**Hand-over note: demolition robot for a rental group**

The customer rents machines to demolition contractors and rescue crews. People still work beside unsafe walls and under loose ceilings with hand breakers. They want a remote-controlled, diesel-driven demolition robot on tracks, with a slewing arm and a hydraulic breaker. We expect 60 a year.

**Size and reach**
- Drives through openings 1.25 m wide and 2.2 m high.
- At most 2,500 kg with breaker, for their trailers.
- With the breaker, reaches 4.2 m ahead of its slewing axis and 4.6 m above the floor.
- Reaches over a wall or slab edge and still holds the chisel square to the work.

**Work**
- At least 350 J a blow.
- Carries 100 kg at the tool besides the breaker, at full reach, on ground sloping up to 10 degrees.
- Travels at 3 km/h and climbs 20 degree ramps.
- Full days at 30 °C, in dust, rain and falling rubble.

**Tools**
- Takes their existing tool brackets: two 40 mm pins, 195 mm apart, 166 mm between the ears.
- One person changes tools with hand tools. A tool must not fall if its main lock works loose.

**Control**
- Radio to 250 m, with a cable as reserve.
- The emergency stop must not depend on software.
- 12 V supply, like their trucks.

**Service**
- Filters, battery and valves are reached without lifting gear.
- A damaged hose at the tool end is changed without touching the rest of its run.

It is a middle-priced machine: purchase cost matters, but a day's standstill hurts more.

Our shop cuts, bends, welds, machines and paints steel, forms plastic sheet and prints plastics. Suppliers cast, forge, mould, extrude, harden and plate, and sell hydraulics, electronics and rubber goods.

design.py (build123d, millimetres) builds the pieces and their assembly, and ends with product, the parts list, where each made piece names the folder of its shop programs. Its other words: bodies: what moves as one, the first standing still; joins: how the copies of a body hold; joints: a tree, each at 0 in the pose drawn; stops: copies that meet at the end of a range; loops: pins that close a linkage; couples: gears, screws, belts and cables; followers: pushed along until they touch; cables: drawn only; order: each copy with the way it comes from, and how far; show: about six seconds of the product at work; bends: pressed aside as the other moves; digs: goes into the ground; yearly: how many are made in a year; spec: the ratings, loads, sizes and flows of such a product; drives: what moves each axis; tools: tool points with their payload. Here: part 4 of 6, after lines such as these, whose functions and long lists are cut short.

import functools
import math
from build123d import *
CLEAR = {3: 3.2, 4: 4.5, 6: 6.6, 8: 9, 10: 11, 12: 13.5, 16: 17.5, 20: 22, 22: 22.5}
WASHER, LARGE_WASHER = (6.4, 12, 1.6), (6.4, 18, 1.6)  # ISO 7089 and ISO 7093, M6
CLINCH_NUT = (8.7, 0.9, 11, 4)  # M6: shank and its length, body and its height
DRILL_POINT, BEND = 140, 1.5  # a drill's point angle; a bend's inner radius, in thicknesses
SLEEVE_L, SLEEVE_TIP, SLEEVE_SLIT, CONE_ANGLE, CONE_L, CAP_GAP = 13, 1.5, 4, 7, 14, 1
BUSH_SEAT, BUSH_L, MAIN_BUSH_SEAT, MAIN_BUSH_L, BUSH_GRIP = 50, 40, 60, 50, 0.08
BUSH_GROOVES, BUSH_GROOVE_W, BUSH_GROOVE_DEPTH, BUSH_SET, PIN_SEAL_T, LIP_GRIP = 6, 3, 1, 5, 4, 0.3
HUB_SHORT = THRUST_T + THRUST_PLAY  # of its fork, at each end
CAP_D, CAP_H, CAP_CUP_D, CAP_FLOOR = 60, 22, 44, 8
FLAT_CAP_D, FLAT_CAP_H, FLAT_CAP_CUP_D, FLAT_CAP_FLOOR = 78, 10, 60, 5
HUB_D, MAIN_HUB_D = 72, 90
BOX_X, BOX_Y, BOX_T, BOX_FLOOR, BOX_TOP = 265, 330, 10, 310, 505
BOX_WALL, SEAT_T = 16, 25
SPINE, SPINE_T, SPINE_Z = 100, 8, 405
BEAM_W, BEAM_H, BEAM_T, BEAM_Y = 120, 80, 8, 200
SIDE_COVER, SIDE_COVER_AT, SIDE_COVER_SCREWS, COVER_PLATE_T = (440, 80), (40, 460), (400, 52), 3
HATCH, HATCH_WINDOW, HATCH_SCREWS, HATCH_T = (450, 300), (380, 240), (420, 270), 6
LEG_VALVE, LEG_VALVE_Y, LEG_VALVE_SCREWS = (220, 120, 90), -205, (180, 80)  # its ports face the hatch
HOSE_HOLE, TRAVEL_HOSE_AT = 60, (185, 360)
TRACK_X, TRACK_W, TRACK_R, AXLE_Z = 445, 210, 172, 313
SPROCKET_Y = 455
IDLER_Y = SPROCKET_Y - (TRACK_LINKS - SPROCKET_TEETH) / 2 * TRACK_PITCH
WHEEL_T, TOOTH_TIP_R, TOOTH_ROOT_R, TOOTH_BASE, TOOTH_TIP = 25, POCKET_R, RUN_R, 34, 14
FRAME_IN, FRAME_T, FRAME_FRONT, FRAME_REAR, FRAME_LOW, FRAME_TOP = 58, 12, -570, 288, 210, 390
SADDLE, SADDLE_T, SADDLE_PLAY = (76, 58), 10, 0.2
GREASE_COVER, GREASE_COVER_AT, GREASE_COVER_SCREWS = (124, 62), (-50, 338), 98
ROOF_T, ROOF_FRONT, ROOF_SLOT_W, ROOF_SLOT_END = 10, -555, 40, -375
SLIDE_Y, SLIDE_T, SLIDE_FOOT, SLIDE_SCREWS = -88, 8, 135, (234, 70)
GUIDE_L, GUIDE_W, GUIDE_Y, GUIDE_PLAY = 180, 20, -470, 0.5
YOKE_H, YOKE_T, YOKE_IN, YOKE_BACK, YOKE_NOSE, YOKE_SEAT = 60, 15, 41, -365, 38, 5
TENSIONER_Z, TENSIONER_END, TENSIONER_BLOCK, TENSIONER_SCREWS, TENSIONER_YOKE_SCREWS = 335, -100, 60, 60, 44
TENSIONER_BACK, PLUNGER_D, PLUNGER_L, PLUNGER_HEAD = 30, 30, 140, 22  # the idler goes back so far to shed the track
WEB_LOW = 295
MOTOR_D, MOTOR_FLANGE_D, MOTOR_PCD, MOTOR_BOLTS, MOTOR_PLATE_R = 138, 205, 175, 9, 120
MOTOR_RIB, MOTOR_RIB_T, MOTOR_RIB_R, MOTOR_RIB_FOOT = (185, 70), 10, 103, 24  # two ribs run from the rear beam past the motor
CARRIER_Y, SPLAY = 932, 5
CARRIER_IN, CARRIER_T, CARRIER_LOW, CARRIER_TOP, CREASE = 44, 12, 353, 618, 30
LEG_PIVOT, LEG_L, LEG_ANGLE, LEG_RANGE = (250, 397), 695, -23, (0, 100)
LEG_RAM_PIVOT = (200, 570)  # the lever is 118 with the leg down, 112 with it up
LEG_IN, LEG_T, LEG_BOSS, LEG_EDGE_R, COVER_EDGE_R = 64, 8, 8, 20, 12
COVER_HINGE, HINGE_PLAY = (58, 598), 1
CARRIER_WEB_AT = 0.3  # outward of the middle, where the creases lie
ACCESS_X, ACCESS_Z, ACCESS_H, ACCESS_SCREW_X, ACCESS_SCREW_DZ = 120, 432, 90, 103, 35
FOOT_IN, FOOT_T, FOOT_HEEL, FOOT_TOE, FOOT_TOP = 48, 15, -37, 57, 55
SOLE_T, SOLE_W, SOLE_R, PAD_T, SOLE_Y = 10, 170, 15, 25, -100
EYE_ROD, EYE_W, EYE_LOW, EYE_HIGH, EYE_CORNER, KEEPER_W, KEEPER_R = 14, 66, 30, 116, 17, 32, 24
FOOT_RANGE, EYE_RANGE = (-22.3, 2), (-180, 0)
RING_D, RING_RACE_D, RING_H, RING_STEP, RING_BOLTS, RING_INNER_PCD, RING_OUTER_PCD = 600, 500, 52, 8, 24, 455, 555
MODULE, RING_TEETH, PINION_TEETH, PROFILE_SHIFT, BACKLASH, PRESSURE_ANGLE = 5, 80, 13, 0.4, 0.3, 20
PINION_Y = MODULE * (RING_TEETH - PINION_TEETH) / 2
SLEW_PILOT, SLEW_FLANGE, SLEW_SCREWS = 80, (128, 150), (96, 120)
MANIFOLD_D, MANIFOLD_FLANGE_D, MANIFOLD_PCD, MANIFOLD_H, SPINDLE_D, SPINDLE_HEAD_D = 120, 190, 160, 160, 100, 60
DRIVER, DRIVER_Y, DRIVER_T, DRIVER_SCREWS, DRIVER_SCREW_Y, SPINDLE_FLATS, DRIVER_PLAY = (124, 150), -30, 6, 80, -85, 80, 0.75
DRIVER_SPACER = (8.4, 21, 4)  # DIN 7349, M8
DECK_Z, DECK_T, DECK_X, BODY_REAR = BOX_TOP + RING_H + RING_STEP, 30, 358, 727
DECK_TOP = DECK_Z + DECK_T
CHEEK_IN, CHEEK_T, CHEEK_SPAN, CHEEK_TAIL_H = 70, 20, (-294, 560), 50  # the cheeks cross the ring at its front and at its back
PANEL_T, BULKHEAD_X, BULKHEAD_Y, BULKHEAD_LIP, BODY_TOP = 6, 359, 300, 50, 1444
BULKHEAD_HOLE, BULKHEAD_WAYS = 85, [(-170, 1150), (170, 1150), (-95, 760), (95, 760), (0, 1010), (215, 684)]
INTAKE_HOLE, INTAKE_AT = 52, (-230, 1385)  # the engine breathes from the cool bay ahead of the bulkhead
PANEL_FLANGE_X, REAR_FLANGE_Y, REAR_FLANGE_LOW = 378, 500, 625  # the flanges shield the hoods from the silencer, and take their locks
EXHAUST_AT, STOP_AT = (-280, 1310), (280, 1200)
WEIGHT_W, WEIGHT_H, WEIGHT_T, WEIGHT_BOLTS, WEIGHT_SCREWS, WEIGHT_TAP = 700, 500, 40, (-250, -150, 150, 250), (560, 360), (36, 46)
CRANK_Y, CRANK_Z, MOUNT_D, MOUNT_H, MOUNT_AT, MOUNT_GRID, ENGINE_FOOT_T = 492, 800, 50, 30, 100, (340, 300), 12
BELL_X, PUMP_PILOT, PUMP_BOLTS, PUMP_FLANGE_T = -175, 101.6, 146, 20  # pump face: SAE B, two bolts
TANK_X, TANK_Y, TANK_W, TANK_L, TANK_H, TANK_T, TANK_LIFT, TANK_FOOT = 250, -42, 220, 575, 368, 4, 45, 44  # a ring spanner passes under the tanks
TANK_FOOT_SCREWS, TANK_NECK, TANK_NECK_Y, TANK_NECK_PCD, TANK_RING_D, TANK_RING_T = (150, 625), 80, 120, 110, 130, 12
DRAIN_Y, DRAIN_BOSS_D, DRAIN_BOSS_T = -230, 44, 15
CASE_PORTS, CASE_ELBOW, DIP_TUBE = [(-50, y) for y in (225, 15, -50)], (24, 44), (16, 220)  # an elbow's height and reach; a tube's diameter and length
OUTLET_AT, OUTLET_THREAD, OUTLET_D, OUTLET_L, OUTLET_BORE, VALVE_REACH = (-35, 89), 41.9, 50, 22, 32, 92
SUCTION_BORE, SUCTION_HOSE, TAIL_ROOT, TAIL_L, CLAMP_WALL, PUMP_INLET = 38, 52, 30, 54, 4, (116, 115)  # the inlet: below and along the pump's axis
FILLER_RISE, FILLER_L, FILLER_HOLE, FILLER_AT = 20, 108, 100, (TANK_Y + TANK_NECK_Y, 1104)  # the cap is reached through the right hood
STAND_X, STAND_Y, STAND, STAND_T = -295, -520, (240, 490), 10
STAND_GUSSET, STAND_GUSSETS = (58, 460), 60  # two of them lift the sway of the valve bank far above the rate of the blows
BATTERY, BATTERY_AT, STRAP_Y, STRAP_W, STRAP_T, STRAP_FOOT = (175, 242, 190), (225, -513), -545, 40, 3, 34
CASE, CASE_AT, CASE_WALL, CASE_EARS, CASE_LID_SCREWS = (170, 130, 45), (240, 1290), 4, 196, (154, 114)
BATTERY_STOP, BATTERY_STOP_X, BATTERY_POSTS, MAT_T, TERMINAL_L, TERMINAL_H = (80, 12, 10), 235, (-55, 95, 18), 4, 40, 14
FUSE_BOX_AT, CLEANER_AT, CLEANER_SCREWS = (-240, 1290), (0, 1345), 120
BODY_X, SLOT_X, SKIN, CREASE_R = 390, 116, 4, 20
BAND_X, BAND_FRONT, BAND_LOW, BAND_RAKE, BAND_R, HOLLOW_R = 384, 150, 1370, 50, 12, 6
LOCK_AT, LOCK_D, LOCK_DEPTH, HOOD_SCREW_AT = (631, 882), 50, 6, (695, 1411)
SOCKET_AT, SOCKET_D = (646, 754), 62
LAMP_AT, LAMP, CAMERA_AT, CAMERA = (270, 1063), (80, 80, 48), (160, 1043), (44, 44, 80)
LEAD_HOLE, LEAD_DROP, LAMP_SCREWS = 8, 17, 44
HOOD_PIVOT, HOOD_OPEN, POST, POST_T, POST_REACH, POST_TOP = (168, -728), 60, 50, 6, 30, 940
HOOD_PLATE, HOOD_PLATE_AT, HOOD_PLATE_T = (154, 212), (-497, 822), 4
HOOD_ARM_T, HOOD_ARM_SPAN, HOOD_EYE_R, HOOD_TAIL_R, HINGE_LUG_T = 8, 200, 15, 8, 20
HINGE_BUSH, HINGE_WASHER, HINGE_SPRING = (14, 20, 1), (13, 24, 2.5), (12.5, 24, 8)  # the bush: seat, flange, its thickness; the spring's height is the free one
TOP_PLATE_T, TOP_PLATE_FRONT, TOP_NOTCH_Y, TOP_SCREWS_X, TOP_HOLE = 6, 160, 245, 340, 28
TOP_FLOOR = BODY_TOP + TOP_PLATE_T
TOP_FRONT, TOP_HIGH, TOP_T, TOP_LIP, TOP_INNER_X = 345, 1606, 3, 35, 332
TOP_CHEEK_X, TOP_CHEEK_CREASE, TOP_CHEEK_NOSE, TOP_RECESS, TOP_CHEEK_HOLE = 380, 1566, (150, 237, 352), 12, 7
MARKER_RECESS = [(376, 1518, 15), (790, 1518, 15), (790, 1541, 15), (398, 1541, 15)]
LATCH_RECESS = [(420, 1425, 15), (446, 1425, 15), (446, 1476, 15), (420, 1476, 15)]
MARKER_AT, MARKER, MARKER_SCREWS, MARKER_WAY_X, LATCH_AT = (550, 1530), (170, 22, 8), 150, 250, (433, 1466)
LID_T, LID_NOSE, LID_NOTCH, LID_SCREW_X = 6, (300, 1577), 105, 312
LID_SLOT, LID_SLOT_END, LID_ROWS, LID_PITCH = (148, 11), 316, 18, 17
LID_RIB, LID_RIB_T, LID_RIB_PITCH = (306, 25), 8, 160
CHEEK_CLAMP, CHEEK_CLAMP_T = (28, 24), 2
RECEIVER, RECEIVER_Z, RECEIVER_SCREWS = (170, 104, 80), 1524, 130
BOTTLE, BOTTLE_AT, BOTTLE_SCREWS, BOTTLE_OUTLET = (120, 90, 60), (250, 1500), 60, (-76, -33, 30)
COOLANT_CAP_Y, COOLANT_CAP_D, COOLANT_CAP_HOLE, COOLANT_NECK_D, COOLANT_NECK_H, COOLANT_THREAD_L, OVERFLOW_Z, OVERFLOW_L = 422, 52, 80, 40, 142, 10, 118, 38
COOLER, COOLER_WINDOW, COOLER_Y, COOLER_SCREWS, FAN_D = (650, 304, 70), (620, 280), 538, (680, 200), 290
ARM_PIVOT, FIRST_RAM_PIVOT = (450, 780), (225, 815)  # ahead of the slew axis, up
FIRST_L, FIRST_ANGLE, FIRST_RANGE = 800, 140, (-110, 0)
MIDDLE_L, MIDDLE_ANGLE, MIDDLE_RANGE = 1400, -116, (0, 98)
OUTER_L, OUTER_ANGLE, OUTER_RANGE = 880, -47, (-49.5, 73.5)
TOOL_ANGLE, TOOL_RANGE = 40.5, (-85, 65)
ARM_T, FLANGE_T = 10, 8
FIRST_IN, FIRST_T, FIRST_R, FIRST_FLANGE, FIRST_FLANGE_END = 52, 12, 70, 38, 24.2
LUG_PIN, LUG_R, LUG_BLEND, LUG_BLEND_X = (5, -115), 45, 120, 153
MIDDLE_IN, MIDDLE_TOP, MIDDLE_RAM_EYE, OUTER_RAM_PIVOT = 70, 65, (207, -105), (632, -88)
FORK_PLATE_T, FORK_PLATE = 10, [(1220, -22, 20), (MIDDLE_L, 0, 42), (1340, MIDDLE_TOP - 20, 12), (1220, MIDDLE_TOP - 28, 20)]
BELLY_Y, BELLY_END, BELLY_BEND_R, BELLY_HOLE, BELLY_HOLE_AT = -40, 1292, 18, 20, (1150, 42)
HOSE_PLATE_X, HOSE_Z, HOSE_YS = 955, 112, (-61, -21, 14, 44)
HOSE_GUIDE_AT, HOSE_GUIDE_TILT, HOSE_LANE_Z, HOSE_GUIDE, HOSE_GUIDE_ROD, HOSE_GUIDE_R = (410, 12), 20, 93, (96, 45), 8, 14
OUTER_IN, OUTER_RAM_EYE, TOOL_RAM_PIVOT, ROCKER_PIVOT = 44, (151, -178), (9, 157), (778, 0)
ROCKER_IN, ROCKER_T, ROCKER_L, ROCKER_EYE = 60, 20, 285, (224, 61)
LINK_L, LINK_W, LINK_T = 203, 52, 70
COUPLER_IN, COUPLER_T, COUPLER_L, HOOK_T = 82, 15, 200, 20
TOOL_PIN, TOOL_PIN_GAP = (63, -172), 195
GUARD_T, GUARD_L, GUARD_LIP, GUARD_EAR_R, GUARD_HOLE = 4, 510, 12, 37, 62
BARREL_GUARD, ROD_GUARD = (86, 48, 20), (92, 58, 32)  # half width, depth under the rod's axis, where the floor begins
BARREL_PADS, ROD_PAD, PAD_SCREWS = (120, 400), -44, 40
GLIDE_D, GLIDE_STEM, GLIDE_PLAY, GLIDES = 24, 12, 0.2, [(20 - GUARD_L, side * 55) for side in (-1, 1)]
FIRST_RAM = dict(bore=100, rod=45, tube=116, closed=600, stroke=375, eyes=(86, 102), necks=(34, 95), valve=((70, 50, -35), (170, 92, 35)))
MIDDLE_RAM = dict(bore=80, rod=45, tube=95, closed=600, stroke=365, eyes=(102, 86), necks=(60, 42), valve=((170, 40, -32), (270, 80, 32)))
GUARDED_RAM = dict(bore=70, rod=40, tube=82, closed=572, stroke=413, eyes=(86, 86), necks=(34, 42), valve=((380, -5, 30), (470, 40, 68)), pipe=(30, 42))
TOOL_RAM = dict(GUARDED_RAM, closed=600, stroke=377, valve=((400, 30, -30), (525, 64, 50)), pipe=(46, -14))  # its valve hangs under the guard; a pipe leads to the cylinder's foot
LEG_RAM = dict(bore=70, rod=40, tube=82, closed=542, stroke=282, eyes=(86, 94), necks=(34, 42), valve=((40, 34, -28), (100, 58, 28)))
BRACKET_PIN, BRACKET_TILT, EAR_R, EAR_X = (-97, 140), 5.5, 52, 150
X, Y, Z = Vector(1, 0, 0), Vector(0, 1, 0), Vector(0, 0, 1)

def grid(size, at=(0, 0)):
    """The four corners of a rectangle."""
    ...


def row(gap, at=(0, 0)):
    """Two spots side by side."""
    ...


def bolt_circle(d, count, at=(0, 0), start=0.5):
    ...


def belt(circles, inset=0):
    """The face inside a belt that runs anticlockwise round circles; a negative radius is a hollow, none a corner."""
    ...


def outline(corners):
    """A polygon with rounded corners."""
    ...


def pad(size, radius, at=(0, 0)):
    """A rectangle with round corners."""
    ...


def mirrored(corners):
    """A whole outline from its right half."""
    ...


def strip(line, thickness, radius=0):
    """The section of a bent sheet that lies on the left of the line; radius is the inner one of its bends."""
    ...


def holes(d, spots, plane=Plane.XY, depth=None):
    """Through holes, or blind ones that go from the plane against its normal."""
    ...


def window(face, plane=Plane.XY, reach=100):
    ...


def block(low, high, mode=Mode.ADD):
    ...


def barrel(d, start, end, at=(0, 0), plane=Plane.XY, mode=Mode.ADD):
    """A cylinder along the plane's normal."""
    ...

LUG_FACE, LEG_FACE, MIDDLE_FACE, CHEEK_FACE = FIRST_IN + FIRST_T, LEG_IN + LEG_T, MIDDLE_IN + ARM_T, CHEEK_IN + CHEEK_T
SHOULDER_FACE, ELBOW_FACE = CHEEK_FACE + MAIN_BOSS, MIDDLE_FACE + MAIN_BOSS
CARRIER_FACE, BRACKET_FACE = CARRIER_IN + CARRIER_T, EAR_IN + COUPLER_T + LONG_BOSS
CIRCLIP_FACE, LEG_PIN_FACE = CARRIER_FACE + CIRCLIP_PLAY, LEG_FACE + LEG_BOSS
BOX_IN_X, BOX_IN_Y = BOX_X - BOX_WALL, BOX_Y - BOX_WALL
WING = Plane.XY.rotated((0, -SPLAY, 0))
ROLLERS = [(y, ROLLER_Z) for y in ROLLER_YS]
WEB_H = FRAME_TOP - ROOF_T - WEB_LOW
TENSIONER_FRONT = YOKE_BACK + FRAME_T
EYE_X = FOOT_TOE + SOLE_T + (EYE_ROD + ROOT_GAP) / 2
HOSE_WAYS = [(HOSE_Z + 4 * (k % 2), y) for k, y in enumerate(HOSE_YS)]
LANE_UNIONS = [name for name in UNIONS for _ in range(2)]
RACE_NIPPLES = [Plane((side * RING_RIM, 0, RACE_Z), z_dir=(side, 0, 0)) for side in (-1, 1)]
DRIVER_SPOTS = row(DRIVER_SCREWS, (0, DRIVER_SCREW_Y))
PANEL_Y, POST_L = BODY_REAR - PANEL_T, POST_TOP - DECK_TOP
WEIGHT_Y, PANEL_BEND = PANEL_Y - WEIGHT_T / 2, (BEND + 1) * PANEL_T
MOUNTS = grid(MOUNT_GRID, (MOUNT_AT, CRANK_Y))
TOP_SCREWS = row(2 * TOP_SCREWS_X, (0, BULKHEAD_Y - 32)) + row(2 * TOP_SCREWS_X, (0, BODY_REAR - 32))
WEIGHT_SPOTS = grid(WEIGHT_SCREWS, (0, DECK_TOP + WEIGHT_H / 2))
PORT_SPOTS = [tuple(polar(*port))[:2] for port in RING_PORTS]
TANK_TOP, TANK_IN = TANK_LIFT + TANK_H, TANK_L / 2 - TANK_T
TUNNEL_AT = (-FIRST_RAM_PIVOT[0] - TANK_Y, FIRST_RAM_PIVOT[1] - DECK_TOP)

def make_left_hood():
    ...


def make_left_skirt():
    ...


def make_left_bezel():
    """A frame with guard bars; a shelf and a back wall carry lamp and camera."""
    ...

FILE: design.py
def make_head_lamp():
    with BuildPart() as part:
        extrude(pad(LAMP[:2], 16), LAMP[2])
        with Locations(Plane.XY.offset(LAMP[2])), GridLocations(18, 18, 4, 4):  # reflectors
            Cone(2, 7.5, 5, align=(Align.CENTER, Align.CENTER, Align.MAX), mode=Mode.SUBTRACT)
        holes(6, row(LAMP_SCREWS), Plane.XY.offset(12), 12)
    return part.part


def make_camera():
    with BuildPart() as part:
        extrude(pad(CAMERA[:2], 5), CAMERA[2])
        barrel(26, CAMERA[2], CAMERA[2] + 5)
        holes(6, [(0, 0)], Plane.XY.offset(12), 12)
    return part.part


@functools.cache
def top_cheek_body(inset):
    x, top, grow = TOP_CHEEK_X, TOP_HIGH + LID_T, inset * math.tan(math.radians(22.5))
    tip, foot, head = Vector(TOP_INNER_X, TOP_CHEEK_NOSE[0], TOP_FLOOR), Vector(x, TOP_CHEEK_NOSE[1], TOP_FLOOR), Vector(x, TOP_CHEEK_NOSE[2], TOP_CHEEK_CREASE)
    with BuildPart() as part:
        block((TOP_INNER_X - 10, 0, TOP_FLOOR - 40), (x - inset, BODY_REAR + 30, top + 30))
        split(bisect_by=Plane(head, z_dir=(top - TOP_CHEEK_CREASE, 0, x - TOP_INNER_X)).offset(-inset), keep=Keep.BOTTOM)
        split(bisect_by=Plane(foot, z_dir=(head - foot).cross(tip - foot)).offset(-inset), keep=Keep.BOTTOM)
        for recess in (MARKER_RECESS, LATCH_RECESS):
            loft([Plane.YZ.offset(x - inset + out) * belt(recess, -out - grow) for out in (2, -TOP_RECESS)], ruled=True, mode=Mode.SUBTRACT)
    return part.part


@functools.cache
def make_left_top_cheek():
    with BuildPart() as part:
        add(top_cheek_body(0))
        add(top_cheek_body(SKIN), mode=Mode.SUBTRACT)
        block((TOP_INNER_X, 0, TOP_FLOOR + 0.5), (BODY_X, BODY_REAR, 2 * TOP_HIGH), Mode.INTERSECT)
        holes(TOP_CHEEK_HOLE, [LATCH_AT, MARKER_AT, *row(MARKER_SCREWS, MARKER_AT)], Plane.YZ)
    return part.part


def other_hand(piece):
    with BuildPart() as part:
        add(piece)
        mirror(about=Plane.YZ, mode=Mode.REPLACE)
    return part.part


def make_right_hood():
    with BuildPart() as part:
        add(other_hand(make_left_hood()))
        holes(FILLER_HOLE, [FILLER_AT], Plane.YZ)
    return part.part


def make_right_skirt():
    return other_hand(make_left_skirt())


def make_right_bezel():
    return other_hand(make_left_bezel())


def make_right_top_cheek():
    return other_hand(make_left_top_cheek())


# ======== Top housing ========

TOP_SIDE_X = TOP_CHEEK_X - TOP_RECESS - SKIN
TOP_WAYS = [(0, TOP_FRONT - 25), *row(2 * MARKER_WAY_X, (0, TOP_FRONT + 22))]  # for cables
LID_SCREWS = row(2 * LID_SCREW_X, (0, TOP_FRONT + 21)) + row(2 * LID_SCREW_X, (0, BODY_REAR - 21))


def make_top_plate():
    with BuildPart() as part:
        extrude(outline(mirrored([(SLOT_X, TOP_NOTCH_Y, 15), (SLOT_X, TOP_PLATE_FRONT + 40, 10), (TOP_INNER_X - 15, TOP_PLATE_FRONT + 40, 20), (TOP_INNER_X, TOP_PLATE_FRONT, 8), (BAND_X, TOP_CHEEK_NOSE[1], 10), (BAND_X, BODY_REAR, 4)])), TOP_PLATE_T)
        window(pad(COOLER_WINDOW, 20, (0, COOLER_Y)))
        holes(CLEAR[6], TOP_SCREWS)
        holes(6, grid(COOLER_SCREWS, (0, COOLER_Y)))
        holes(TOP_HOLE, TOP_WAYS)
    return part.part


def top_wall(y, way):
    """A wall with a lip that points the given way and carries the lid."""
    top, half = TOP_HIGH - (BEND + 1) * TOP_T, LID_SCREW_X + 12
    line = [(y, top - 5), (y, TOP_HIGH), (y + way * TOP_LIP, TOP_HIGH)]
    with BuildPart() as part:
        extrude(Plane.XZ.offset(-y) * outline(mirrored([(TOP_SIDE_X, TOP_FLOOR), (TOP_SIDE_X, TOP_CHEEK_CREASE - 2), (half, top)])), TOP_T, dir=(0, way, 0))
        extrude(Plane.YZ * strip(line[::-way], TOP_T), half, both=True)
        holes(CLINCH_NUT[0], LID_SCREWS, Plane.XY.offset(TOP_HIGH), TOP_T)
    return part.part


def make_top_front():
    with BuildPart() as part:
        add(top_wall(TOP_FRONT, 1))
        holes(CLEAR[6], row(RECEIVER_SCREWS, (0, RECEIVER_Z)) + row(BOTTLE_SCREWS, BOTTLE_AT), Plane.XZ)
        window(pad((90, 50), 6, (140, TOP_FLOOR + 50)), Plane.XZ.offset(-TOP_FRONT))  # vents
        window(pad((90, 50), 6, (-140, TOP_FLOOR + 50)), Plane.XZ.offset(-TOP_FRONT))
    return part.part


def make_top_rear():
    return top_wall(BODY_REAR, -1)


def make_top_side():
    with BuildPart() as part:
        extrude(outline([(TOP_FRONT + TOP_T, TOP_FLOOR), (BODY_REAR - TOP_T, TOP_FLOOR), (BODY_REAR - TOP_T, TOP_CHEEK_CREASE - 4), (TOP_FRONT + TOP_T, TOP_CHEEK_CREASE - 4)]), PANEL_T)
        holes(6, [LATCH_AT, *row(MARKER_SCREWS, MARKER_AT)])
        holes(2 * LEAD_HOLE, [MARKER_AT])
    return part.part


def make_top_lid():
    nose, knee = Vector(0, *LID_NOSE), Vector(0, TOP_FRONT - 12, TOP_HIGH)
    start = 2 * LID_RIB_PITCH - LID_SLOT[0] / 2
    columns = [(k * LID_RIB_PITCH, LID_SLOT[0]) for k in (-1, 0, 1)] + [(side * (start + LID_SLOT_END) / 2, LID_SLOT_END - start) for side in (-1, 1)]
    rows = [COOLER_Y + (k - (LID_ROWS - 1) / 2) * LID_PITCH for k in range(LID_ROWS)]
    with BuildPart() as part:
        extrude(Plane.YZ * strip([LID_NOSE, (knee.Y, knee.Z), (BODY_REAR, TOP_HIGH)], LID_T), TOP_INNER_X - 1, both=True)
        visor = Plane(nose, x_dir=(1, 0, 0), z_dir=Vector(1, 0, 0).cross(knee - nose))
        window(outline(mirrored([(LID_NOTCH + 15, -5), (LID_NOTCH - 8, 20, 6)])), visor, 10)
        with BuildSketch(Plane.XY.offset(TOP_HIGH)):
            for x, length in columns:
                with Locations(*[(x, y) for y in rows if x or y > COOLANT_CAP_Y + COOLANT_CAP_HOLE / 2 + LID_SLOT[1]]):
                    SlotOverall(length, LID_SLOT[1])
        extrude(amount=LID_T, mode=Mode.SUBTRACT)
        holes(COOLANT_CAP_HOLE, [(0, COOLANT_CAP_Y)])
        holes(CLEAR[6], LID_SCREWS)
    return part.part


def make_lid_rib():
    """Under y = 0; its ends are cut back to the walls' lips."""
    length, depth = LID_RIB
    with BuildPart() as part:
        extrude(outline(mirrored([(length / 2 - depth, -depth, 20), (length / 2, -LID_RIB_T, 3), (length / 2, 0)])), LID_RIB_T)
    return part.part


def make_cooler():
    """Water and oil cores side by side under two fans, whose guards are left out"""
    width, depth, height = COOLER
    with BuildPart() as part:
        extrude(pad((width, depth), 8), height)
        extrude(pad((COOLER_SCREWS[0] + 14, depth - 50), 8), CASE_WALL)
        for spot in row(width / 2):
            barrel(FAN_D + 10, height, height + 50, spot)
            holes(FAN_D, [spot], Plane.XY.offset(height + 50), 46)
            barrel(90, height, height + 65, spot)
            with Locations((*spot, height + 28)), PolarLocations(90, 7):
                Box(100, 50, 2, rotation=(30, 0, 0))
        neck = (0, COOLANT_CAP_Y - COOLER_Y)
        barrel(COOLANT_NECK_D, height, COOLANT_NECK_H, neck)
        holes(COOLANT_NECK_D - 8, [neck], Plane.XY.offset(COOLANT_NECK_H), COOLANT_NECK_H - height + 10)
        barrel(8, COOLANT_NECK_D / 2 - 2, OVERFLOW_L, (neck[1], OVERFLOW_Z), Plane.YZ)
        holes(CLEAR[6], grid(COOLER_SCREWS))
    return part.part


def make_coolant_cap():
    """Screwed on its neck; the valve hangs in the neck, below the overflow."""
    with BuildPart() as part:
        barrel(COOLANT_CAP_D, -COOLANT_THREAD_L, 4)
        chamfer(part.edges().sort_by(Axis.Z)[-1], 2)
        extrude(Plane.XY.offset(4) * pad((COOLANT_CAP_D - 6, 8), 3), 12)  # grip
        barrel(COOLANT_NECK_D, -COOLANT_THREAD_L, 0, mode=Mode.SUBTRACT)
        barrel(COOLANT_NECK_D - 12, -30, 0)
    return part.part


def make_radio_receiver():
    width, height, depth = RECEIVER
    with BuildPart() as part:
        extrude(pad((width, height), 10), depth)
        chamfer(part.faces().sort_by(Axis.Z)[-1].edges(), 3)
        holes(12, [((k - 1.5) * 33, 20) for k in range(4)], Plane.XY.offset(depth), 5)  # signal lamps
        holes(6, row(RECEIVER_SCREWS), Plane.XY.offset(12), 12)
    return part.part


def make_coolant_bottle():
    width, height, depth = BOTTLE
    with BuildPart() as part:
        extrude(pad((width, height), 8), depth)
        barrel(40, -height / 2, -height / 2 - 16, (0, depth / 2 + 2), Plane.XZ)
        barrel(8, BOTTLE_OUTLET[0], 0, BOTTLE_OUTLET[1:], Plane.YZ)
        holes(6, row(BOTTLE_SCREWS), Plane.XY.offset(12), 12)
    return part.part


def make_cheek_clamp():
    with BuildPart() as part:
        extrude(pad(CHEEK_CLAMP, 5), CHEEK_CLAMP_T)
        holes(CLEAR[6], [(0, 0)])
    return part.part


def make_marker_lamp():
    with BuildPart() as part:
        extrude(pad(MARKER[:2], 8), 4)
        with Locations(Plane.XY.offset(4)), GridLocations(25, 0, 5, 1):
            Box(20, MARKER[1] - 2, MARKER[2] - 4, align=(Align.CENTER, Align.CENTER, Align.MIN))
        holes(CLEAR[6], row(MARKER_SCREWS))
    return part.part


# ======== Where everything goes, in the order of assembly ========

PLACES, BODIES, JOINS, JOINTS, LOOPS, DRIVES, COUPLES, STOPS, FOLLOWERS, BENDS = {}, {"chassis": []}, [], [], [], [], [], [], [], []
FLIP = Rot(180, 0, 0)
BEARINGS = [("Bush", "Pin seal", "Thrust washer"), ("Main bush", "Main seal", "Main thrust washer")]


def point(frame, *at):
    return [round(v, 3) for v in (frame * Pos(*at)).position]


def toward(frame, way=Z):
    return [round(v, 6) for v in (frame * Pos(way.normalized())).position - frame.position]


def aim(frame, target):
    """The frame turned about its z until x points at the target."""
    x, y, _ = (frame.inverse() * target).position
    return frame * Rot(0, 0, math.degrees(math.atan2(y, x)))


def ends(frame, face, at=(0, 0)):
    """The places at both ends of a pin, z outward."""
    return [frame * Pos(*at, face), frame * Pos(*at, -face) * FLIP]


def spots(frame, points, z=0):
    return [frame * Pos(*spot, z) for spot in points]


class Bench:
    """A group of pieces that is built aside; each call adds copies, their joins and their step."""

    def __init__(self, name, body):
        self.name, self.body, self.steps = name, body, []

    def copy(self, piece, place, body=None):
        PLACES.setdefault(piece, []).append(place)
        name = f"{piece}-{len(PLACES[piece])}"
        BODIES.setdefault(body or self.body, []).append(name)
        return name

    def put(self, piece, *places, way=Z, travel=400, path=None, body=None, **joins):
        """way: where it comes from, in the piece's own axes; or path: its moves from its place outward."""
        names = [self.copy(piece, place, body) for place in places]
        self.steps += [{"put": [name], **({"path": path} if path else {"from": toward(place, way), "travel": travel})} for name, place in zip(names, places)]
        JOINS.extend([name, other, kind] for kind, others in joins.items() for other in others for name in names)
        return names

    def pair(self, piece, frame, inner, thickness, **more):
        """Two like plates, one on each side."""
        return self.put(piece, frame * Pos(0, 0, inner), **more) + self.put(piece, frame * Pos(0, 0, -inner - thickness), **{"way": -Z, **more})

    def screws(self, piece, places, travel=80, body=None):
        """Like screws that go in together."""
        names = [self.copy(piece, place, body) for place in places]
        self.steps.append({"put": names, "from": toward(places[0]), "travel": travel})
        return names

    def cover_screws(self, places, travel=80, washer="Washer", body=None):
        """Screws that bear on plastic, each with its washer."""
        self.screws(washer, places, travel, body)
        self.screws("Cover screw M6, locking patch", [place * Pos(0, 0, WASHER[2]) for place in places], travel, body)

    def unit(self, *parts, way=Z, travel=400):
        """A bought unit: (piece, place, body) for each of its parts."""
        names = [self.copy(*part) for part in parts]
        self.steps.append({"put": names, "from": toward(parts[0][1], way), "travel": travel})
        return names

    def fit(self, group, way=None, travel=400, path=None):
        self.steps += [{"group": group.name, "steps": group.steps}, {"put": ["@" + group.name], **({"path": path} if path else {"from": way, "travel": travel})}]

    def bosses(self, piece, frame, face, at, plates):
        """A boss welded on each side plate; a negative face puts it inside."""
        places = ends(frame, face, at)
        return [self.put(piece, place, travel=40, weld=[plate])[0] for place, plate in zip(places, plates if face > 0 else plates[::-1])]

    def bushes(self, hub, frame, fork, main=False):
        """At each end of a hub a bush, a seal and a thrust washer; between them the nipple."""
        face, (bush, seal, washer), length, d = fork - HUB_SHORT, BEARINGS[main], MAIN_BUSH_L if main else BUSH_L, MAIN_HUB_D if main else HUB_D
        self.put(bush, *ends(frame, face - BUSH_SET - length), travel=100, press=[hub])
        self.put(seal, *ends(frame, face - BUSH_SET), travel=20, press=[hub])
        self.put(washer, *ends(frame, face), travel=20, glue=[hub])
        self.put("Grease nipple", frame * Pos(-d / 2, 0) * Rot(0, -90, 0), travel=30)

    def pin(self, piece, frame, face, body, cap="Pin cap"):
        """An expanding pin, with a cap and a bolt at each end."""
        name = self.put(piece, frame, travel=2 * face + 60, body=body)
        self.put(cap, *ends(frame, face + CAP_GAP), travel=50, body=body)
        self.put("Pin bolt, thread lock", *ends(frame, face + CAP_GAP + (CAP_FLOOR if cap == "Pin cap" else FLAT_CAP_FLOOR)), travel=60, body=body)
        return name[0]


def joint(name, kind, on, moves, frame, way=Z, **more):
    JOINTS.append({"name": name, "type": kind, "on": on, "moves": moves, "at": point(frame, 0, 0, 0), "axis": toward(frame, way), **more})


def pad_spots(xs):
    return [(x, side * PAD_SCREWS / 2) for x in xs for side in (-1, 1)]


def cylinder(name, piece, size, base, eye, on, pushes, flip=False, guarded=False):
    """A cylinder between two pins, as a group, with its joints. Gives the group, barrel and rod, and the barrel's frame."""
    frame = aim(base, eye) * (FLIP if flip else Pos())
    length = (eye.position - base.position).length
    head, bench = frame * Pos(length, 0), Bench(f"{name} cylinder", f"{name} barrel")
    parts = bench.unit((f"{piece} barrel", frame, None), (f"{piece} rod", head, f"{name} rod"))
    if guarded:
        bench.put("Barrel guard", frame, way=-Y, travel=200)
        bench.screws("Button screw M8, thread lock", spots(frame * Plane.XZ.location, pad_spots(BARREL_PADS), BARREL_GUARD[1]))
        guard, floor = Bench(f"{name} rod guard", f"{name} rod"), head * Plane.XZ.location
        channel = guard.put("Rod guard", head)
        guard.put("Guard glide", *spots(floor, GLIDES, ROD_GUARD[1] - GUARD_T), way=-Z, travel=20, press=channel)
        bench.fit(guard, toward(head, -Y), 200)
        bench.screws("Button screw M8, thread lock", spots(floor, pad_spots([ROD_PAD]), ROD_GUARD[1]), body=guard.body)
    joint(f"{name} barrel", "hinge", on, f"{name} barrel", base)
    joint(f"{name} rod", "slide", f"{name} barrel", f"{name} rod", frame, X, range=[round(size["closed"] - length, 1), round(size["closed"] + size["stroke"] - length, 1)])
    LOOPS.append({"between": [f"{name} rod", pushes], "at": point(eye, 0, 0, 0), "axis": toward(eye)})
    return bench, parts, frame


robot = Bench("robot", "chassis")
END_VIEW, SIDE_VIEW = Plane.XZ.location, Plane.YZ.location
HALF_TURN = Rot(0, 0, 180)

# ---- The chassis is one weldment: middle box, spines, leg carriers and track frames ----
belly = robot.put("Belly plate", Pos(0, 0, BOX_FLOOR - BOX_T))
box_sides = robot.pair("Chassis side", SIDE_VIEW, BOX_IN_X, BOX_WALL, weld=belly)
box_ends = robot.pair("Chassis end", END_VIEW, BOX_IN_Y, BOX_WALL, weld=belly + box_sides)
ring_seat = robot.put("Ring seat", Pos(0, 0, BOX_TOP - SEAT_T), weld=box_sides + box_ends)

LEG_FRAMES, leg_hubs, carrier_faces, LEG_HUB = {}, {}, [], Pos(*LEG_PIVOT) * Rot(0, 0, 90)  # its nipple points down
for end, turn, wall in (("front", Pos(), box_ends[0]), ("rear", HALF_TURN, box_ends[1])):
    carrier, root = turn * Pos(0, -CARRIER_Y) * END_VIEW, turn * Pos(0, -BOX_Y, SPINE_Z) * END_VIEW
    spines = robot.put("Spine tube", root * Pos(SPINE / 2, 0), root * HALF_TURN * Pos(SPINE / 2, 0), weld=[wall])
    for way, tube in zip((-1, 1), spines):
        robot.put("Spine haunch", turn * HALF_TURN * Pos(way * SPINE - FRAME_T * (way < 0), BOX_Y) * SIDE_VIEW, way=Z * way, weld=[tube, wall, *belly, *ring_seat])
    plates = robot.put("Carrier back", carrier, weld=spines)
    floor = robot.put("Carrier floor", carrier * Pos(0, CARRIER_LOW + BOX_T) * Rot(90, 0, 0), way=Y, weld=plates)
    web = robot.put("Carrier web", carrier * Pos(-BOX_T / 2, 0, CARRIER_WEB_AT) * Rot(0, 90, 0), way=Y, weld=plates + floor)
    plates += robot.put("Carrier face", carrier, weld=floor + web)
    carrier_faces.append(carrier)
    for side, wing in zip(("left", "right") if end == "front" else ("right", "left"), (WING.location, Rot(0, 180 + SPLAY, 0))):
        name = f"{end} {side}"
        LEG_FRAMES[name] = (carrier * wing, plates)
        leg_hubs[name] = robot.put("Leg hub", carrier * wing * LEG_HUB, weld=plates)[0]

TRACK_FRAMES = {}
for side, out, wall in (("left", 1, box_sides[0]), ("right", -1, box_sides[1])):
    frame = Pos(out * TRACK_X, 0) * SIDE_VIEW
    flat = lambda z, t: frame * Pos(0, 0, out * z - t * (out < 0))  # a plate that begins z outward of the track's middle
    beams = robot.put("Track beam", *[Pos(out * BOX_X, y, FRAME_TOP - BEAM_H / 2) * (Pos() if out > 0 else HALF_TURN) * SIDE_VIEW for y in (-BEAM_Y, BEAM_Y)], weld=[wall])
    guides = [(GUIDE_Y, AXLE_Z + way * (YOKE_H / 2 + GUIDE_W / 2 + GUIDE_PLAY)) for way in (-1, 1)]
    inner = robot.put("Track inner plate", flat(-FRAME_IN - FRAME_T, FRAME_T), way=Z * out, weld=beams)
    robot.put("Idler guide", *spots(flat(-FRAME_IN, FRAME_T), guides), way=Z * out, weld=inner)
    robot.put("Roller saddle", *spots(flat(-FRAME_IN, SADDLE_T), ROLLERS), way=Z * out, weld=inner)
    for way in (-1, 1):  # over and under the motor, each with an edge on the beam
        foot = Vector(BEAM_Y + BEAM_W / 2, FRAME_TOP - BEAM_H / 2 + way * MOTOR_RIB_FOOT)
        reach = Vector(SPROCKET_Y, AXLE_Z) - foot
        lean = math.degrees(math.atan2(reach.Y, reach.X) + way * math.asin((MOTOR_RIB_R + MOTOR_RIB_T) / reach.length))
        rib = frame * Pos(foot.X, foot.Y, -out * (FRAME_IN + FRAME_T)) * Rot(0, 0, lean) * Pos(0, -way * MOTOR_RIB_T / 2)
        robot.put("Motor rib", rib * Rot(-90 * out, 0, 0) * Pos(0, 0, -MOTOR_RIB_T / 2), way=X, weld=inner + beams[1:])
    webs = robot.put("Track web", *[Pos(out * TRACK_X, y + FRAME_T, WEB_LOW + WEB_H / 2) * END_VIEW for y in (TENSIONER_END, FRAME_REAR - FRAME_T)], way=X * out, weld=inner)
    roof = robot.put("Track roof", frame * Pos(0, FRAME_TOP - ROOF_T) * Rot(-90, 0, 0), way=-Y * out, weld=inner + webs)
    plate = Bench(f"{side} outer plate", "chassis")
    outer = plate.put("Track outer plate", flat(FRAME_IN, FRAME_T), weld=roof + webs)
    plate.put("Idler guide", *spots(flat(FRAME_IN - FRAME_T, FRAME_T), guides), way=-Z * out, weld=outer)
    plate.put("Roller saddle", *spots(flat(FRAME_IN - SADDLE_T, SADDLE_T), ROLLERS), way=-Z * out, weld=outer)
    robot.fit(plate, [out, 0, 0])
    TRACK_FRAMES[side] = (frame, out)

for name, (frame, _) in LEG_FRAMES.items():
    robot.bushes(leg_hubs[name], frame * LEG_HUB, LEG_IN)
robot.put("Chassis grommet", *spots(HALF_TURN * END_VIEW, row(2 * TRAVEL_HOSE_AT[0], (0, TRAVEL_HOSE_AT[1])), BOX_IN_Y), travel=40, snap=box_ends[1:])

# ---- Covers of the chassis, and the legs' valve block, which goes in through the belly ----
for carrier in carrier_faces:
    robot.put("Access plate", carrier)
    for wing, way in ((WING.location, 1), (Rot(0, SPLAY, 0), -1)):
        robot.screws("Button screw M6, thread lock", spots(carrier * wing, [(way * ACCESS_SCREW_X, ACCESS_Z + k * ACCESS_SCREW_DZ) for k in (-1, 1)], CARRIER_FACE + COVER_PLATE_T))
for cover in ends(SIDE_VIEW, BOX_X, SIDE_COVER_AT):
    robot.put("Side cover", cover, travel=60)
    robot.screws("Button screw M6, thread lock", spots(cover, grid(SIDE_COVER_SCREWS), COVER_PLATE_T))
under = Pos(0, 0, BOX_FLOOR - BOX_T) * FLIP
robot.steps.append({"put": [robot.copy("Leg valve block", Pos(0, LEG_VALVE_Y, BOX_FLOOR))], "path": [[0, -LEG_VALVE_Y, 0], [0, 0, -200]]})
robot.screws("Bolt M8, thread lock", spots(under, grid(LEG_VALVE_SCREWS, (0, -LEG_VALVE_Y))))

# ---- Tracks ----
for side, (frame, out) in TRACK_FRAMES.items():
    outward = lambda *at: frame * Pos(*at) * (Pos() if out > 0 else Rot(0, 180, 0) * HALF_TURN)
    idler, yoke, nose = frame * Pos(IDLER_Y, AXLE_Z), Bench(f"{side} yoke", f"{side} yoke"), frame * Pos(TENSIONER_FRONT, TENSIONER_Z)
    back = yoke.put("Yoke back", nose * Rot(0, -90, 0))
    yoke.put("Yoke arm", *ends(idler, YOKE_IN), weld=back)
    tensioner = yoke.unit(("Track tensioner", nose, "chassis"), ("Tensioner plunger", nose, None), way=X)
    yoke.screws("Bolt M10, thread lock", spots(nose * Rot(0, -90, 0), row(TENSIONER_YOKE_SCREWS), FRAME_T))
    disc = yoke.unit(("Idler wheel", idler, f"{side} idler"), ("Idler axle", idler, None), way=-X)[:1]
    yoke.put("Sunk screw M12, thread lock", *ends(idler, YOKE_IN + YOKE_T), travel=60)
    robot.fit(yoke, [0, -1, 0], 600)
    top = frame * Pos(0, FRAME_TOP) * Rot(-90, 0, 0)
    robot.screws("Button screw M10, thread lock", spots(top, [(TENSIONER_END - TENSIONER_BLOCK / 2, k * TENSIONER_SCREWS / 2) for k in (-1, 1)]))
    robot.put("Track slide", frame * Pos(SLIDE_Y, FRAME_TOP), way=Y)
    robot.screws("Bolt M8, thread lock", spots(top, grid(SLIDE_SCREWS, (SLIDE_Y, 0)), SLIDE_T))
    robot.put("Grease cover", outward(*GREASE_COVER_AT) * Pos(0, 0, FRAME_IN + FRAME_T))
    robot.screws("Button screw M6, thread lock", spots(outward(*GREASE_COVER_AT), row(GREASE_COVER_SCREWS), FRAME_IN + FRAME_T + COVER_PLATE_T))
    for k, place in enumerate(spots(frame, ROLLERS), 1):
        robot.unit(("Track roller", place, f"{side} roller {k}"), ("Roller axle", place, None), way=-Y, travel=120)
        robot.put("Button screw M10 long, thread lock", *ends(place, FRAME_IN + FRAME_T), travel=60)
        joint(f"{side} roller {k}", "hinge", "chassis", f"{side} roller {k}", place)
    drive, turning = outward(SPROCKET_Y, AXLE_Z), f"{side} sprocket"
    motor = robot.unit(("Travel motor", drive, None), ("Travel hub", drive, turning))
    robot.put("Bolt M10, thread lock", *spots(drive * FLIP, bolt_circle(MOTOR_PCD, MOTOR_BOLTS - 1), FRAME_IN + FRAME_T), travel=130)
    sprocket = robot.put("Sprocket", drive * Pos(0, 0, -WHEEL_T / 2), body=turning)
    robot.screws("Bolt M10 long, thread lock", spots(drive, bolt_circle(MOTOR_PCD, MOTOR_BOLTS), WHEEL_T / 2), body=turning)
    track = robot.copy("Rubber track", frame * Pos(SPROCKET_Y, AXLE_Z))
    robot.steps.append({"put": [track], "in_place": "wound"})  # the endless track is levered on while the idler is drawn back
    joint(f"{side} track", "hinge", "chassis", turning, frame * Pos(SPROCKET_Y, AXLE_Z))
    joint(f"{side} tension", "slide", "chassis", yoke.body, nose, X, range=[0, TENSIONER_BACK], holds_by=tensioner)  # grease behind the plunger holds it
    joint(f"{side} idler", "hinge", yoke.body, f"{side} idler", idler)
    STOPS += [{"joint": f"{side} tension", "at": at, "between": pair} for at, pair in ((0, disc + [track]), (TENSIONER_BACK, tensioner))]
    DRIVES.append({"joint": f"{side} track", "by": motor, "rated": 1100, "peak": 1300, "speed": 385, "brake": True})
    COUPLES.append({"follows": f"{side} idler", "drive": f"{side} track", "between": [disc[0], sprocket[0]], "belt": track})

# ---- Outriggers ----
LEG_RAMS = {}
for name, (frame, plates) in LEG_FRAMES.items():
    leg_name, foot_name, cover_name, eye_name = (f"{name} {part}" for part in ("leg", "foot", "cover", "eye"))
    leg = frame * Pos(*LEG_PIVOT) * Rot(0, 0, LEG_ANGLE)
    foot, base, hinge = leg * Pos(LEG_L, 0) * Rot(0, 0, -LEG_ANGLE), frame * Pos(*LEG_RAM_PIVOT), frame * Pos(*COVER_HINGE)
    joint(leg_name, "hinge", "chassis", leg_name, leg, range=list(LEG_RANGE))
    ram, parts, ram_frame = cylinder(leg_name, "Leg cylinder", LEG_RAM, base, foot, "chassis", leg_name)
    LEG_RAMS[name] = ram_frame
    robot.fit(ram, toward(frame, Vector(1, 1)))
    pin = robot.put("Carrier pin", base, travel=150)
    robot.put("Circlip", *ends(base, CIRCLIP_FACE + 0.05), travel=30, snap=pin)
    box = Bench(leg_name, leg_name)
    sides = box.put("Leg left half", leg)
    belly = box.put("Leg belly", leg, weld=sides)
    sides += box.put("Leg right half", leg, weld=sides + belly)
    for at in ((0, 0), (LEG_L, 0)):
        box.bosses("Leg boss", leg, LEG_FACE, at, sides[::-1])
    robot.fit(box, toward(ram_frame, X), 900)
    robot.pin("Leg pin", leg, LEG_PIN_FACE, leg_name, "Flat cap")
    shoe = Bench(foot_name, foot_name)
    sole = shoe.put("Foot sole", foot)
    end = shoe.put("Foot end", foot, way=Y, weld=sole)
    cheeks = shoe.pair("Foot cheek", foot, FOOT_IN, FOOT_T, weld=sole + end)
    keeper, _ = shoe.unit(("Eye keeper", foot * Pos(FOOT_TOE + SOLE_T, EYE_LOW), None), ("Lashing eye", foot * Pos(EYE_X, 0) * Rot(0, 90, 0), eye_name), way=X)
    JOINS.append([keeper, end[0], "weld"])
    for place, cheek in zip(ends(foot, FOOT_IN), cheeks):
        shoe.put("Foot bush", place, travel=40, press=[cheek])
    shoe.put("Foot pad", foot, way=-Y, glue=sole)
    robot.fit(shoe, toward(ram_frame, X), 300)
    robot.pin("Leg pin", foot, LEG_PIN_FACE, leg_name, "Flat cap")
    cover = Bench(cover_name, cover_name)
    top = cover.put("Leg cover left half", hinge)
    cover.put("Leg cover right half", hinge, weld=top)
    robot.fit(cover, [0, 0, 1])
    robot.put("Hinge pin", hinge, travel=200, press=plates)
    joint(foot_name, "hinge", leg_name, foot_name, foot, range=list(FOOT_RANGE), holds_by="load", after={leg_name: 15})
    joint(cover_name, "hinge", "chassis", cover_name, hinge, range=[0, 80])
    joint(eye_name, "hinge", foot_name, eye_name, foot * Pos(EYE_X, EYE_LOW), range=list(EYE_RANGE), holds_by="hand", slack=True, posed=True)
    STOPS += [{"joint": foot_name, "at": at, "between": pair} for at, pair in zip(FOOT_RANGE, (sole + sides[:1], end + sides[:1]))]
    FOLLOWERS.append({"joint": cover_name, "between": [top[0], sides[0]], "toward": -1})
    DRIVES.append({"joint": leg_name, "by": parts, "rated": 9000, "peak": 14500, "speed": 20, "brake": True})

# ---- Manifold, slewing ring and deck ----
seat, on_deck = Pos(0, 0, BOX_TOP), Pos(0, 0, DECK_TOP)
robot.unit(("Manifold housing", seat, None), ("Manifold spindle", seat, "deck"))
robot.screws("Bolt M10 long, thread lock", spots(seat, bolt_circle(MANIFOLD_PCD, 4), 14))
robot.put("Belly hatch", under, travel=200)  # once the hoses are on
robot.screws("Bolt M8, thread lock", spots(under, grid(HATCH_SCREWS), HATCH_T))
ring = robot.unit(("Slew inner ring", seat, None), ("Slew outer ring", seat, "deck"))
robot.screws("Ring screw M12, thread lock", spots(seat, bolt_circle(RING_INNER_PCD, RING_BOLTS), RING_H - 13))
robot.put("Grease nipple", *[seat * plane.location for plane in RACE_NIPPLES], travel=30, body="deck")

ARM_PLANE = Plane((0, 0, 0), x_dir=(0, -1, 0), z_dir=(-1, 0, 0)).location  # x ahead, y up
deck = Bench("deck", "deck")
deck_plate = deck.put("Deck plate", Pos(0, 0, DECK_Z))
cheeks = deck.pair("Arm cheek", ARM_PLANE, CHEEK_IN, CHEEK_T, weld=deck_plate)
deck.bosses("Main boss", ARM_PLANE, CHEEK_FACE, ARM_PIVOT, cheeks)
deck.bosses("Long boss", ARM_PLANE, -CHEEK_IN, FIRST_RAM_PIVOT, cheeks)
wall = deck.put("Bulkhead", Pos(), weld=deck_plate + cheeks)
HANDS, HINGE_POSTS, HINGES = (("Left", 1), ("Right", -1)), {}, {}
for hand, out in HANDS:
    pivot, inset = Pos(out * HOOD_PIVOT[0], HOOD_PIVOT[1]), HOOD_ARM_T + HINGE_BUSH[2]
    HINGES[hand] = [pivot * Pos(0, 0, HOOD_PLATE_AT[1]) * turn * Pos(0, 0, HOOD_ARM_SPAN / 2 - inset) for turn in (Pos(), Rot(0, 180, 0))]  # the lugs' faces, z outward
    HINGE_POSTS[hand] = deck.put("Hinge post", on_deck * pivot * Pos(0, POST_REACH + POST / 2), weld=deck_plate)
    deck.put("Hinge lug", *[hinge * Pos(0, 0, -HINGE_LUG_T) for hinge in HINGES[hand]], way=-Y, travel=60, weld=HINGE_POSTS[hand])
stand = Pos(STAND_X, STAND_Y) * SIDE_VIEW
valve_stand = deck.put("Valve stand", stand, way=Y, weld=deck_plate)
deck.put("Stand gusset", *[on_deck * Pos(STAND_X, STAND_Y + (way * STAND_GUSSETS - STAND_T) / 2) * HALF_TURN * END_VIEW for way in (-1, 1)], way=X, weld=deck_plate + valve_stand)
deck.put("Battery stop", *[on_deck * Pos(BATTERY_STOP_X, BATTERY_AT[1] + way * (BATTERY[1] + BATTERY_STOP[1] + 0.2) / 2) for way in (-1, 1)], weld=deck_plate)
deck.put("Bulkhead grommet", *spots(Pos(0, BULKHEAD_Y) * END_VIEW, BULKHEAD_WAYS), travel=40, snap=wall)
deck.put("Intake grommet", Pos(0, BULKHEAD_Y) * END_VIEW * Pos(*INTAKE_AT), travel=40, snap=wall)
deck.screws("Port plug", spots(on_deck, PORT_SPOTS))
robot.fit(deck, [0, 0, 1])
robot.body = "deck"
robot.put("Bolt M12 long, thread lock", *spots(on_deck, bolt_circle(RING_OUTER_PCD, RING_BOLTS)), travel=320)
robot.put("Spindle collar", on_deck, travel=200, press=deck_plate)
robot.screws("Driver spacer", spots(on_deck, DRIVER_SPOTS))
robot.put("Manifold driver", on_deck * Pos(0, 0, DRIVER_SPACER[2]))
robot.screws("Button screw M8 long, thread lock", spots(on_deck, DRIVER_SPOTS, DRIVER_SPACER[2] + DRIVER_T))
slew_drive = on_deck * Pos(0, PINION_Y)
slew_motor = robot.unit(("Slew motor", slew_drive, None), ("Slew pinion", slew_drive * Rot(0, 0, 90), "slew pinion"))
robot.screws("Bolt M12, thread lock", spots(slew_drive, grid(SLEW_SCREWS), 18))
joint("slew", "hinge", "chassis", "deck", seat)
joint("slew pinion", "hinge", "deck", "slew pinion", slew_drive)
COUPLES.append({"follows": "slew pinion", "drive": "slew", "ratio": -RING_TEETH / PINION_TEETH, "between": [slew_motor[1], ring[0]]})
DRIVES.append({"joint": "slew", "by": slew_motor, "rated": 3500, "peak": 4400, "speed": 33, "brake": True})

# ---- Tanks ----
OUTLET = on_deck * Pos(TANK_X + OUTLET_AT[0], TANK_Y + TANK_L / 2, OUTLET_AT[1]) * Rot(-90, 0, 0)
CASE_ELBOWS = [on_deck * Pos(TANK_X + x, TANK_Y + y, TANK_TOP + DRAIN_BOSS_T) * HALF_TURN for x, y in CASE_PORTS]
for name, x, lid, rear, head in (("oil tank", TANK_X, "Oil tank lid", "Tank outlet end", "Oil filter"), ("fuel tank", -TANK_X, "Tank lid", "Tank end", "Fuel filler")):
    tank, frame = Bench(name, "deck"), on_deck * Pos(x, TANK_Y)
    walls = tank.put("Tank floor", frame)
    walls += tank.put(lid, frame, weld=walls[:])
    tank.put("Tank tunnel", frame * SIDE_VIEW * Pos(*TUNNEL_AT), weld=walls)
    tank.put("Tank end", frame * HALF_TURN, way=Y, weld=walls)
    end = tank.put(rear, frame, way=Y, weld=walls)
    drain, neck = frame * Pos(0, DRAIN_Y, TANK_LIFT) * FLIP, frame * Pos(0, TANK_NECK_Y, TANK_TOP)
    tank.put("Drain boss", drain, weld=walls[:1])
    tank.put("Tank ring", neck, weld=walls[1:])
    if name == "oil tank":
        tank.put("Tank outlet", OUTLET, weld=end)
        tank.put("Drain boss", *spots(frame, CASE_PORTS, TANK_TOP), weld=walls[1:])
        tank.put("Case drain elbow", *CASE_ELBOWS, travel=300)
    tank.put("Port plug", drain * Pos(0, 0, DRAIN_BOSS_T), travel=40)
    tank.put(head, neck * Pos(0, 0, TANK_RING_T), travel=450)
    tank.screws("Button screw M6 long, locking patch", spots(neck, bolt_circle(TANK_NECK_PCD, 4), TANK_RING_T + 8))
    robot.fit(tank, path=[[0, 0, 330], [math.copysign(400, x), 0, 0]])
    robot.put("Bolt M10 short, thread lock", *spots(frame, grid(TANK_FOOT_SCREWS), TANK_T), travel=50)
TAILS = [OUTLET * Pos(0, 0, VALVE_REACH) * Rot(0, -90, 0) * Rot(0, 0, -90)]
suction_valve = robot.put("Suction valve", OUTLET * Pos(0, 0, OUTLET_L), travel=150)
robot.put("Hose clamp", TAILS[0], clamp=suction_valve, path=[[-TAIL_L - 10, 0, 0], [0, 0, 900]])

# ---- Engine bay ----
robot.put("Counterweight", Pos(0, PANEL_Y) * END_VIEW, way=Y, travel=900)
robot.screws("Bolt M16, thread lock", spots(Pos(0, WEIGHT_Y, DECK_Z) * FLIP, [(x, 0) for x in WEIGHT_BOLTS]))
robot.screws("Engine mount", spots(on_deck, MOUNTS))
power, crank = Bench("power unit", "deck"), Pos(0, CRANK_Y, CRANK_Z)
bell = crank * Pos(BELL_X, 0) * HALF_TURN * SIDE_VIEW
power.put("Diesel engine", crank)
pump = power.put("Piston pump", bell)
TAILS.append(bell * Pos(0, -PUMP_INLET[0], PUMP_INLET[1]) * Rot(0, 90, 0))
power.put("Hose clamp", TAILS[1], travel=150, clamp=pump)
power.screws("Bolt M12, thread lock", spots(bell, row(PUMP_BOLTS), PUMP_FLANGE_T))
robot.fit(power, path=[[0, 0, 5], [8, 0, 0], [0, 0, 900]])
for place, (x, _) in zip(spots(on_deck, MOUNTS, MOUNT_H + ENGINE_FOOT_T), MOUNTS):
    robot.put("Bolt M10 short, thread lock", place, path=[[0, 0, 30], [math.copysign(450, x), 0, 0]])
bulkhead, behind = Pos(0, BULKHEAD_Y - PANEL_T) * END_VIEW, Pos(0, BODY_REAR) * END_VIEW * Rot(0, 180, 0)
robot.put("Air cleaner", bulkhead * Pos(*CLEANER_AT, -PANEL_T) * FLIP, way=-Y)
robot.screws("Bolt M8 short, thread lock", spots(bulkhead, row(CLEANER_SCREWS, CLEANER_AT)))
panel = Bench("rear panel", "deck")
rear_panel = panel.put("Rear panel", Pos())
catches = panel.put("Hood catch", *ends(SIDE_VIEW, PANEL_FLANGE_X - PANEL_T, HOOD_SCREW_AT), travel=40, snap=rear_panel)
for piece, place in zip(("Emergency stop button", "Tether socket", "Master switch"), (behind * Pos(-STOP_AT[0], STOP_AT[1]), *ends(SIDE_VIEW, PANEL_FLANGE_X, SOCKET_AT))):
    panel.put(piece, place, travel=80)
    panel.put("Panel nut", place * Pos(0, 0, -PANEL_T) * FLIP, travel=80)
robot.fit(panel, path=[[0, 20, 0], [0, 0, 950]])
robot.screws("Bolt M12, thread lock", spots(behind, WEIGHT_SPOTS))

# ---- Arm, from the base outward ----
FIRST = ARM_PLANE * Pos(*ARM_PIVOT) * Rot(0, 0, FIRST_ANGLE)
MIDDLE = FIRST * Pos(FIRST_L, 0) * Rot(0, 0, MIDDLE_ANGLE)
OUTER = MIDDLE * Pos(MIDDLE_L, 0) * Rot(0, 0, OUTER_ANGLE)
COUPLER = OUTER * Pos(OUTER_L, 0) * Rot(0, 0, TOOL_ANGLE)
BREAKER = COUPLER * Pos(*TOOL_PIN) * Rot(0, 0, -BRACKET_TILT) * Pos(-BRACKET_PIN[0], -BRACKET_PIN[1])
link_foot, rocker_foot, first_head = COUPLER * Pos(COUPLER_L, 0), OUTER * Pos(*ROCKER_PIVOT), FIRST * Pos(FIRST_L, 0) * HALF_TURN
span = (link_foot.position - rocker_foot.position).length
ROCKER = aim(rocker_foot, link_foot) * Rot(0, 0, math.degrees(math.acos((span**2 + ROCKER_L**2 - LINK_L**2) / (2 * span * ROCKER_L))))
LINK = aim(ROCKER * Pos(ROCKER_L, 0), link_foot)
# Each range lies within its cylinder's stroke. The controller keeps the arm off the body, the legs and the floor:
# the middle arm rises fully only once the first arm is forward, and the tool curls fully only once the middle arm is up
NEEDS = {"middle arm": {"after": {"first arm": -30}}, "tool": {"after": {"middle arm": 15}}}
for name, on, frame, limits in (("first arm", "deck", FIRST, FIRST_RANGE), ("middle arm", "first arm", MIDDLE, MIDDLE_RANGE), ("outer arm", "middle arm", OUTER, OUTER_RANGE), ("tool", "outer arm", COUPLER, TOOL_RANGE)):
    joint(name, "hinge", on, name, frame, range=list(limits), **NEEDS.get(name, {}))
joint("rocker", "hinge", "outer arm", "rocker", ROCKER)
joint("twin rocker", "hinge", "outer arm", "twin rocker", ROCKER)
LOOPS.append({"between": ["twin rocker", "rocker"], "at": point(LINK, 0, 0, 0), "axis": toward(LINK)})
joint("tool link", "hinge", "rocker", "tool link", LINK)
LOOPS.append({"between": ["tool link", "tool"], "at": point(link_foot, 0, 0, 0), "axis": toward(link_foot)})
first_ram, first_parts, FIRST_CYLINDER = cylinder("first arm", "First cylinder", FIRST_RAM, ARM_PLANE * Pos(*FIRST_RAM_PIVOT), first_head * Pos(*LUG_PIN), "deck", "first arm")
middle_ram, middle_parts, MIDDLE_CYLINDER = cylinder("middle arm", "Middle cylinder", MIDDLE_RAM, FIRST * Pos(*LUG_PIN), MIDDLE * Pos(*MIDDLE_RAM_EYE), "first arm", "middle arm", flip=True)
outer_ram, outer_parts, OUTER_CYLINDER = cylinder("outer arm", "Guarded cylinder", GUARDED_RAM, MIDDLE * Pos(*OUTER_RAM_PIVOT), OUTER * Pos(*OUTER_RAM_EYE), "middle arm", "outer arm", guarded=True)
tool_ram, tool_parts, TOOL_CYLINDER = cylinder("tool", "Tool cylinder", TOOL_RAM, OUTER * Pos(*TOOL_RAM_PIVOT), ROCKER * Pos(*ROCKER_EYE), "outer arm", "rocker", flip=True, guarded=True)
# Rated: what 21 MPa gives at the shortest lever, in the direction that lifts, rounded down; peak: at the longest lever.
# The brake is the cylinder's holding valve
for name, parts, rated, peak, speed in (("first arm", first_parts, 15000, 28000, 20), ("middle arm", middle_parts, 15000, 24000, 20), ("outer arm", outer_parts, 7400, 18000, 30), ("tool", tool_parts, 4000, 9900, 45)):
    DRIVES.append({"joint": name, "by": parts, "rated": rated, "peak": peak, "speed": speed, "brake": True})

robot.fit(first_ram, [0, -1, 2], 700)
robot.pin("Cheek pin", FIRST_CYLINDER, CHEEK_FACE, "deck")
arm = Bench("first arm", "first arm")
sides = arm.put("First arm side", FIRST * Pos(0, 0, -LUG_FACE))
hubs = arm.put("Main hub", FIRST, first_head, weld=sides)
flanges = arm.put("First arm flange", FIRST, first_head, way=-Y, weld=sides + hubs)
sides = arm.put("First arm side", FIRST * Pos(0, 0, FIRST_IN), weld=hubs + flanges) + sides
for way, side in zip((1, -1), sides):
    arm.put("Hose guide", FIRST * Pos(*HOSE_GUIDE_AT, way * LUG_FACE) * Rot(0, 0, HOSE_GUIDE_TILT) * Rot(0, -90 * way, 0), way=X, weld=[side])
for frame, hub in zip((FIRST, first_head), hubs):
    arm.bushes(hub, frame, MIDDLE_IN, main=True)
robot.fit(arm, toward(FIRST, -Y), 800)
robot.pin("Shoulder pin", FIRST * FLIP, SHOULDER_FACE, "deck", "Main cap")
robot.pin("Lug pin", first_head * Pos(*LUG_PIN), LUG_FACE, "first arm")
robot.fit(middle_ram, toward(FIRST, -Y), 600)
robot.pin("Lug pin", FIRST * Pos(*LUG_PIN), LUG_FACE, "first arm")

arm = Bench("middle arm", "middle arm")
sides = arm.put("Middle arm side", MIDDLE * Pos(0, 0, -MIDDLE_FACE))
flanges = [arm.put(piece, MIDDLE, weld=sides)[0] for piece in ("Middle arm back", "Middle arm belly", "Middle arm keel")]
JOINS.append([flanges[1], flanges[0], "weld"])
sides = arm.put("Middle arm side", MIDDLE * Pos(0, 0, MIDDLE_IN), weld=flanges) + sides
arm.bosses("Main boss", MIDDLE, MIDDLE_FACE, (0, 0), sides)
forks = arm.pair("Fork plate", MIDDLE, MIDDLE_FACE, FORK_PLATE_T)
JOINS.extend([fork, side, "weld"] for fork, side in zip(forks, sides))
arm.bosses("Short boss", MIDDLE, MIDDLE_FACE, (MIDDLE_L, 0), forks)
for at in (MIDDLE_RAM_EYE, OUTER_RAM_PIVOT):
    arm.bosses("Long boss", MIDDLE, -MIDDLE_IN, at, sides)
for way, side in zip((1, -1), sides):
    place = MIDDLE * Pos(HOSE_PLATE_X + way * FLANGE_T / 2, 0) * Rot(0, -90 * way, 0)
    arm.put("Hose plate", place, way=X, weld=[side])
arm.put("Hose roof", MIDDLE * Pos(0, MIDDLE_TOP) * Rot(-90, 0, 0), weld=sides)
for name, (aside, up) in zip(LANE_UNIONS, HOSE_WAYS):  # each hose ends here, so that it can be changed
    arm.put(name, *[MIDDLE * Pos(HOSE_PLATE_X + FLANGE_T / 2, up, way * aside) * Rot(0, 90, 0) for way in (1, -1)], travel=40)
arm.put("Arm grommet", MIDDLE * Plane.XZ.location * Pos(*BELLY_HOLE_AT, -BELLY_Y - FLANGE_T), travel=40, snap=[flanges[1]])
robot.fit(arm, toward(MIDDLE, X), 700)
robot.pin("Elbow pin", MIDDLE, ELBOW_FACE, "middle arm", "Main cap")
robot.pin("Cylinder pin", MIDDLE * Pos(*MIDDLE_RAM_EYE), MIDDLE_FACE, "middle arm")
robot.fit(outer_ram, toward(OUTER_CYLINDER, -Y), 250)
robot.pin("Cylinder pin", OUTER_CYLINDER, MIDDLE_FACE, "middle arm")

arm = Bench("outer arm", "outer arm")
eyes = (("Wrist hub", OUTER, MIDDLE_IN), ("Rocker hub", rocker_foot * Rot(0, 0, 240), ROCKER_IN), ("Tool hub", OUTER * Pos(OUTER_L, 0) * HALF_TURN, COUPLER_IN))  # each with its nipple in the open
sides = arm.put("Outer arm side", OUTER * Pos(0, 0, -OUTER_IN - ARM_T))
hubs = [arm.put(piece, place, weld=sides)[0] for piece, place, _ in eyes]
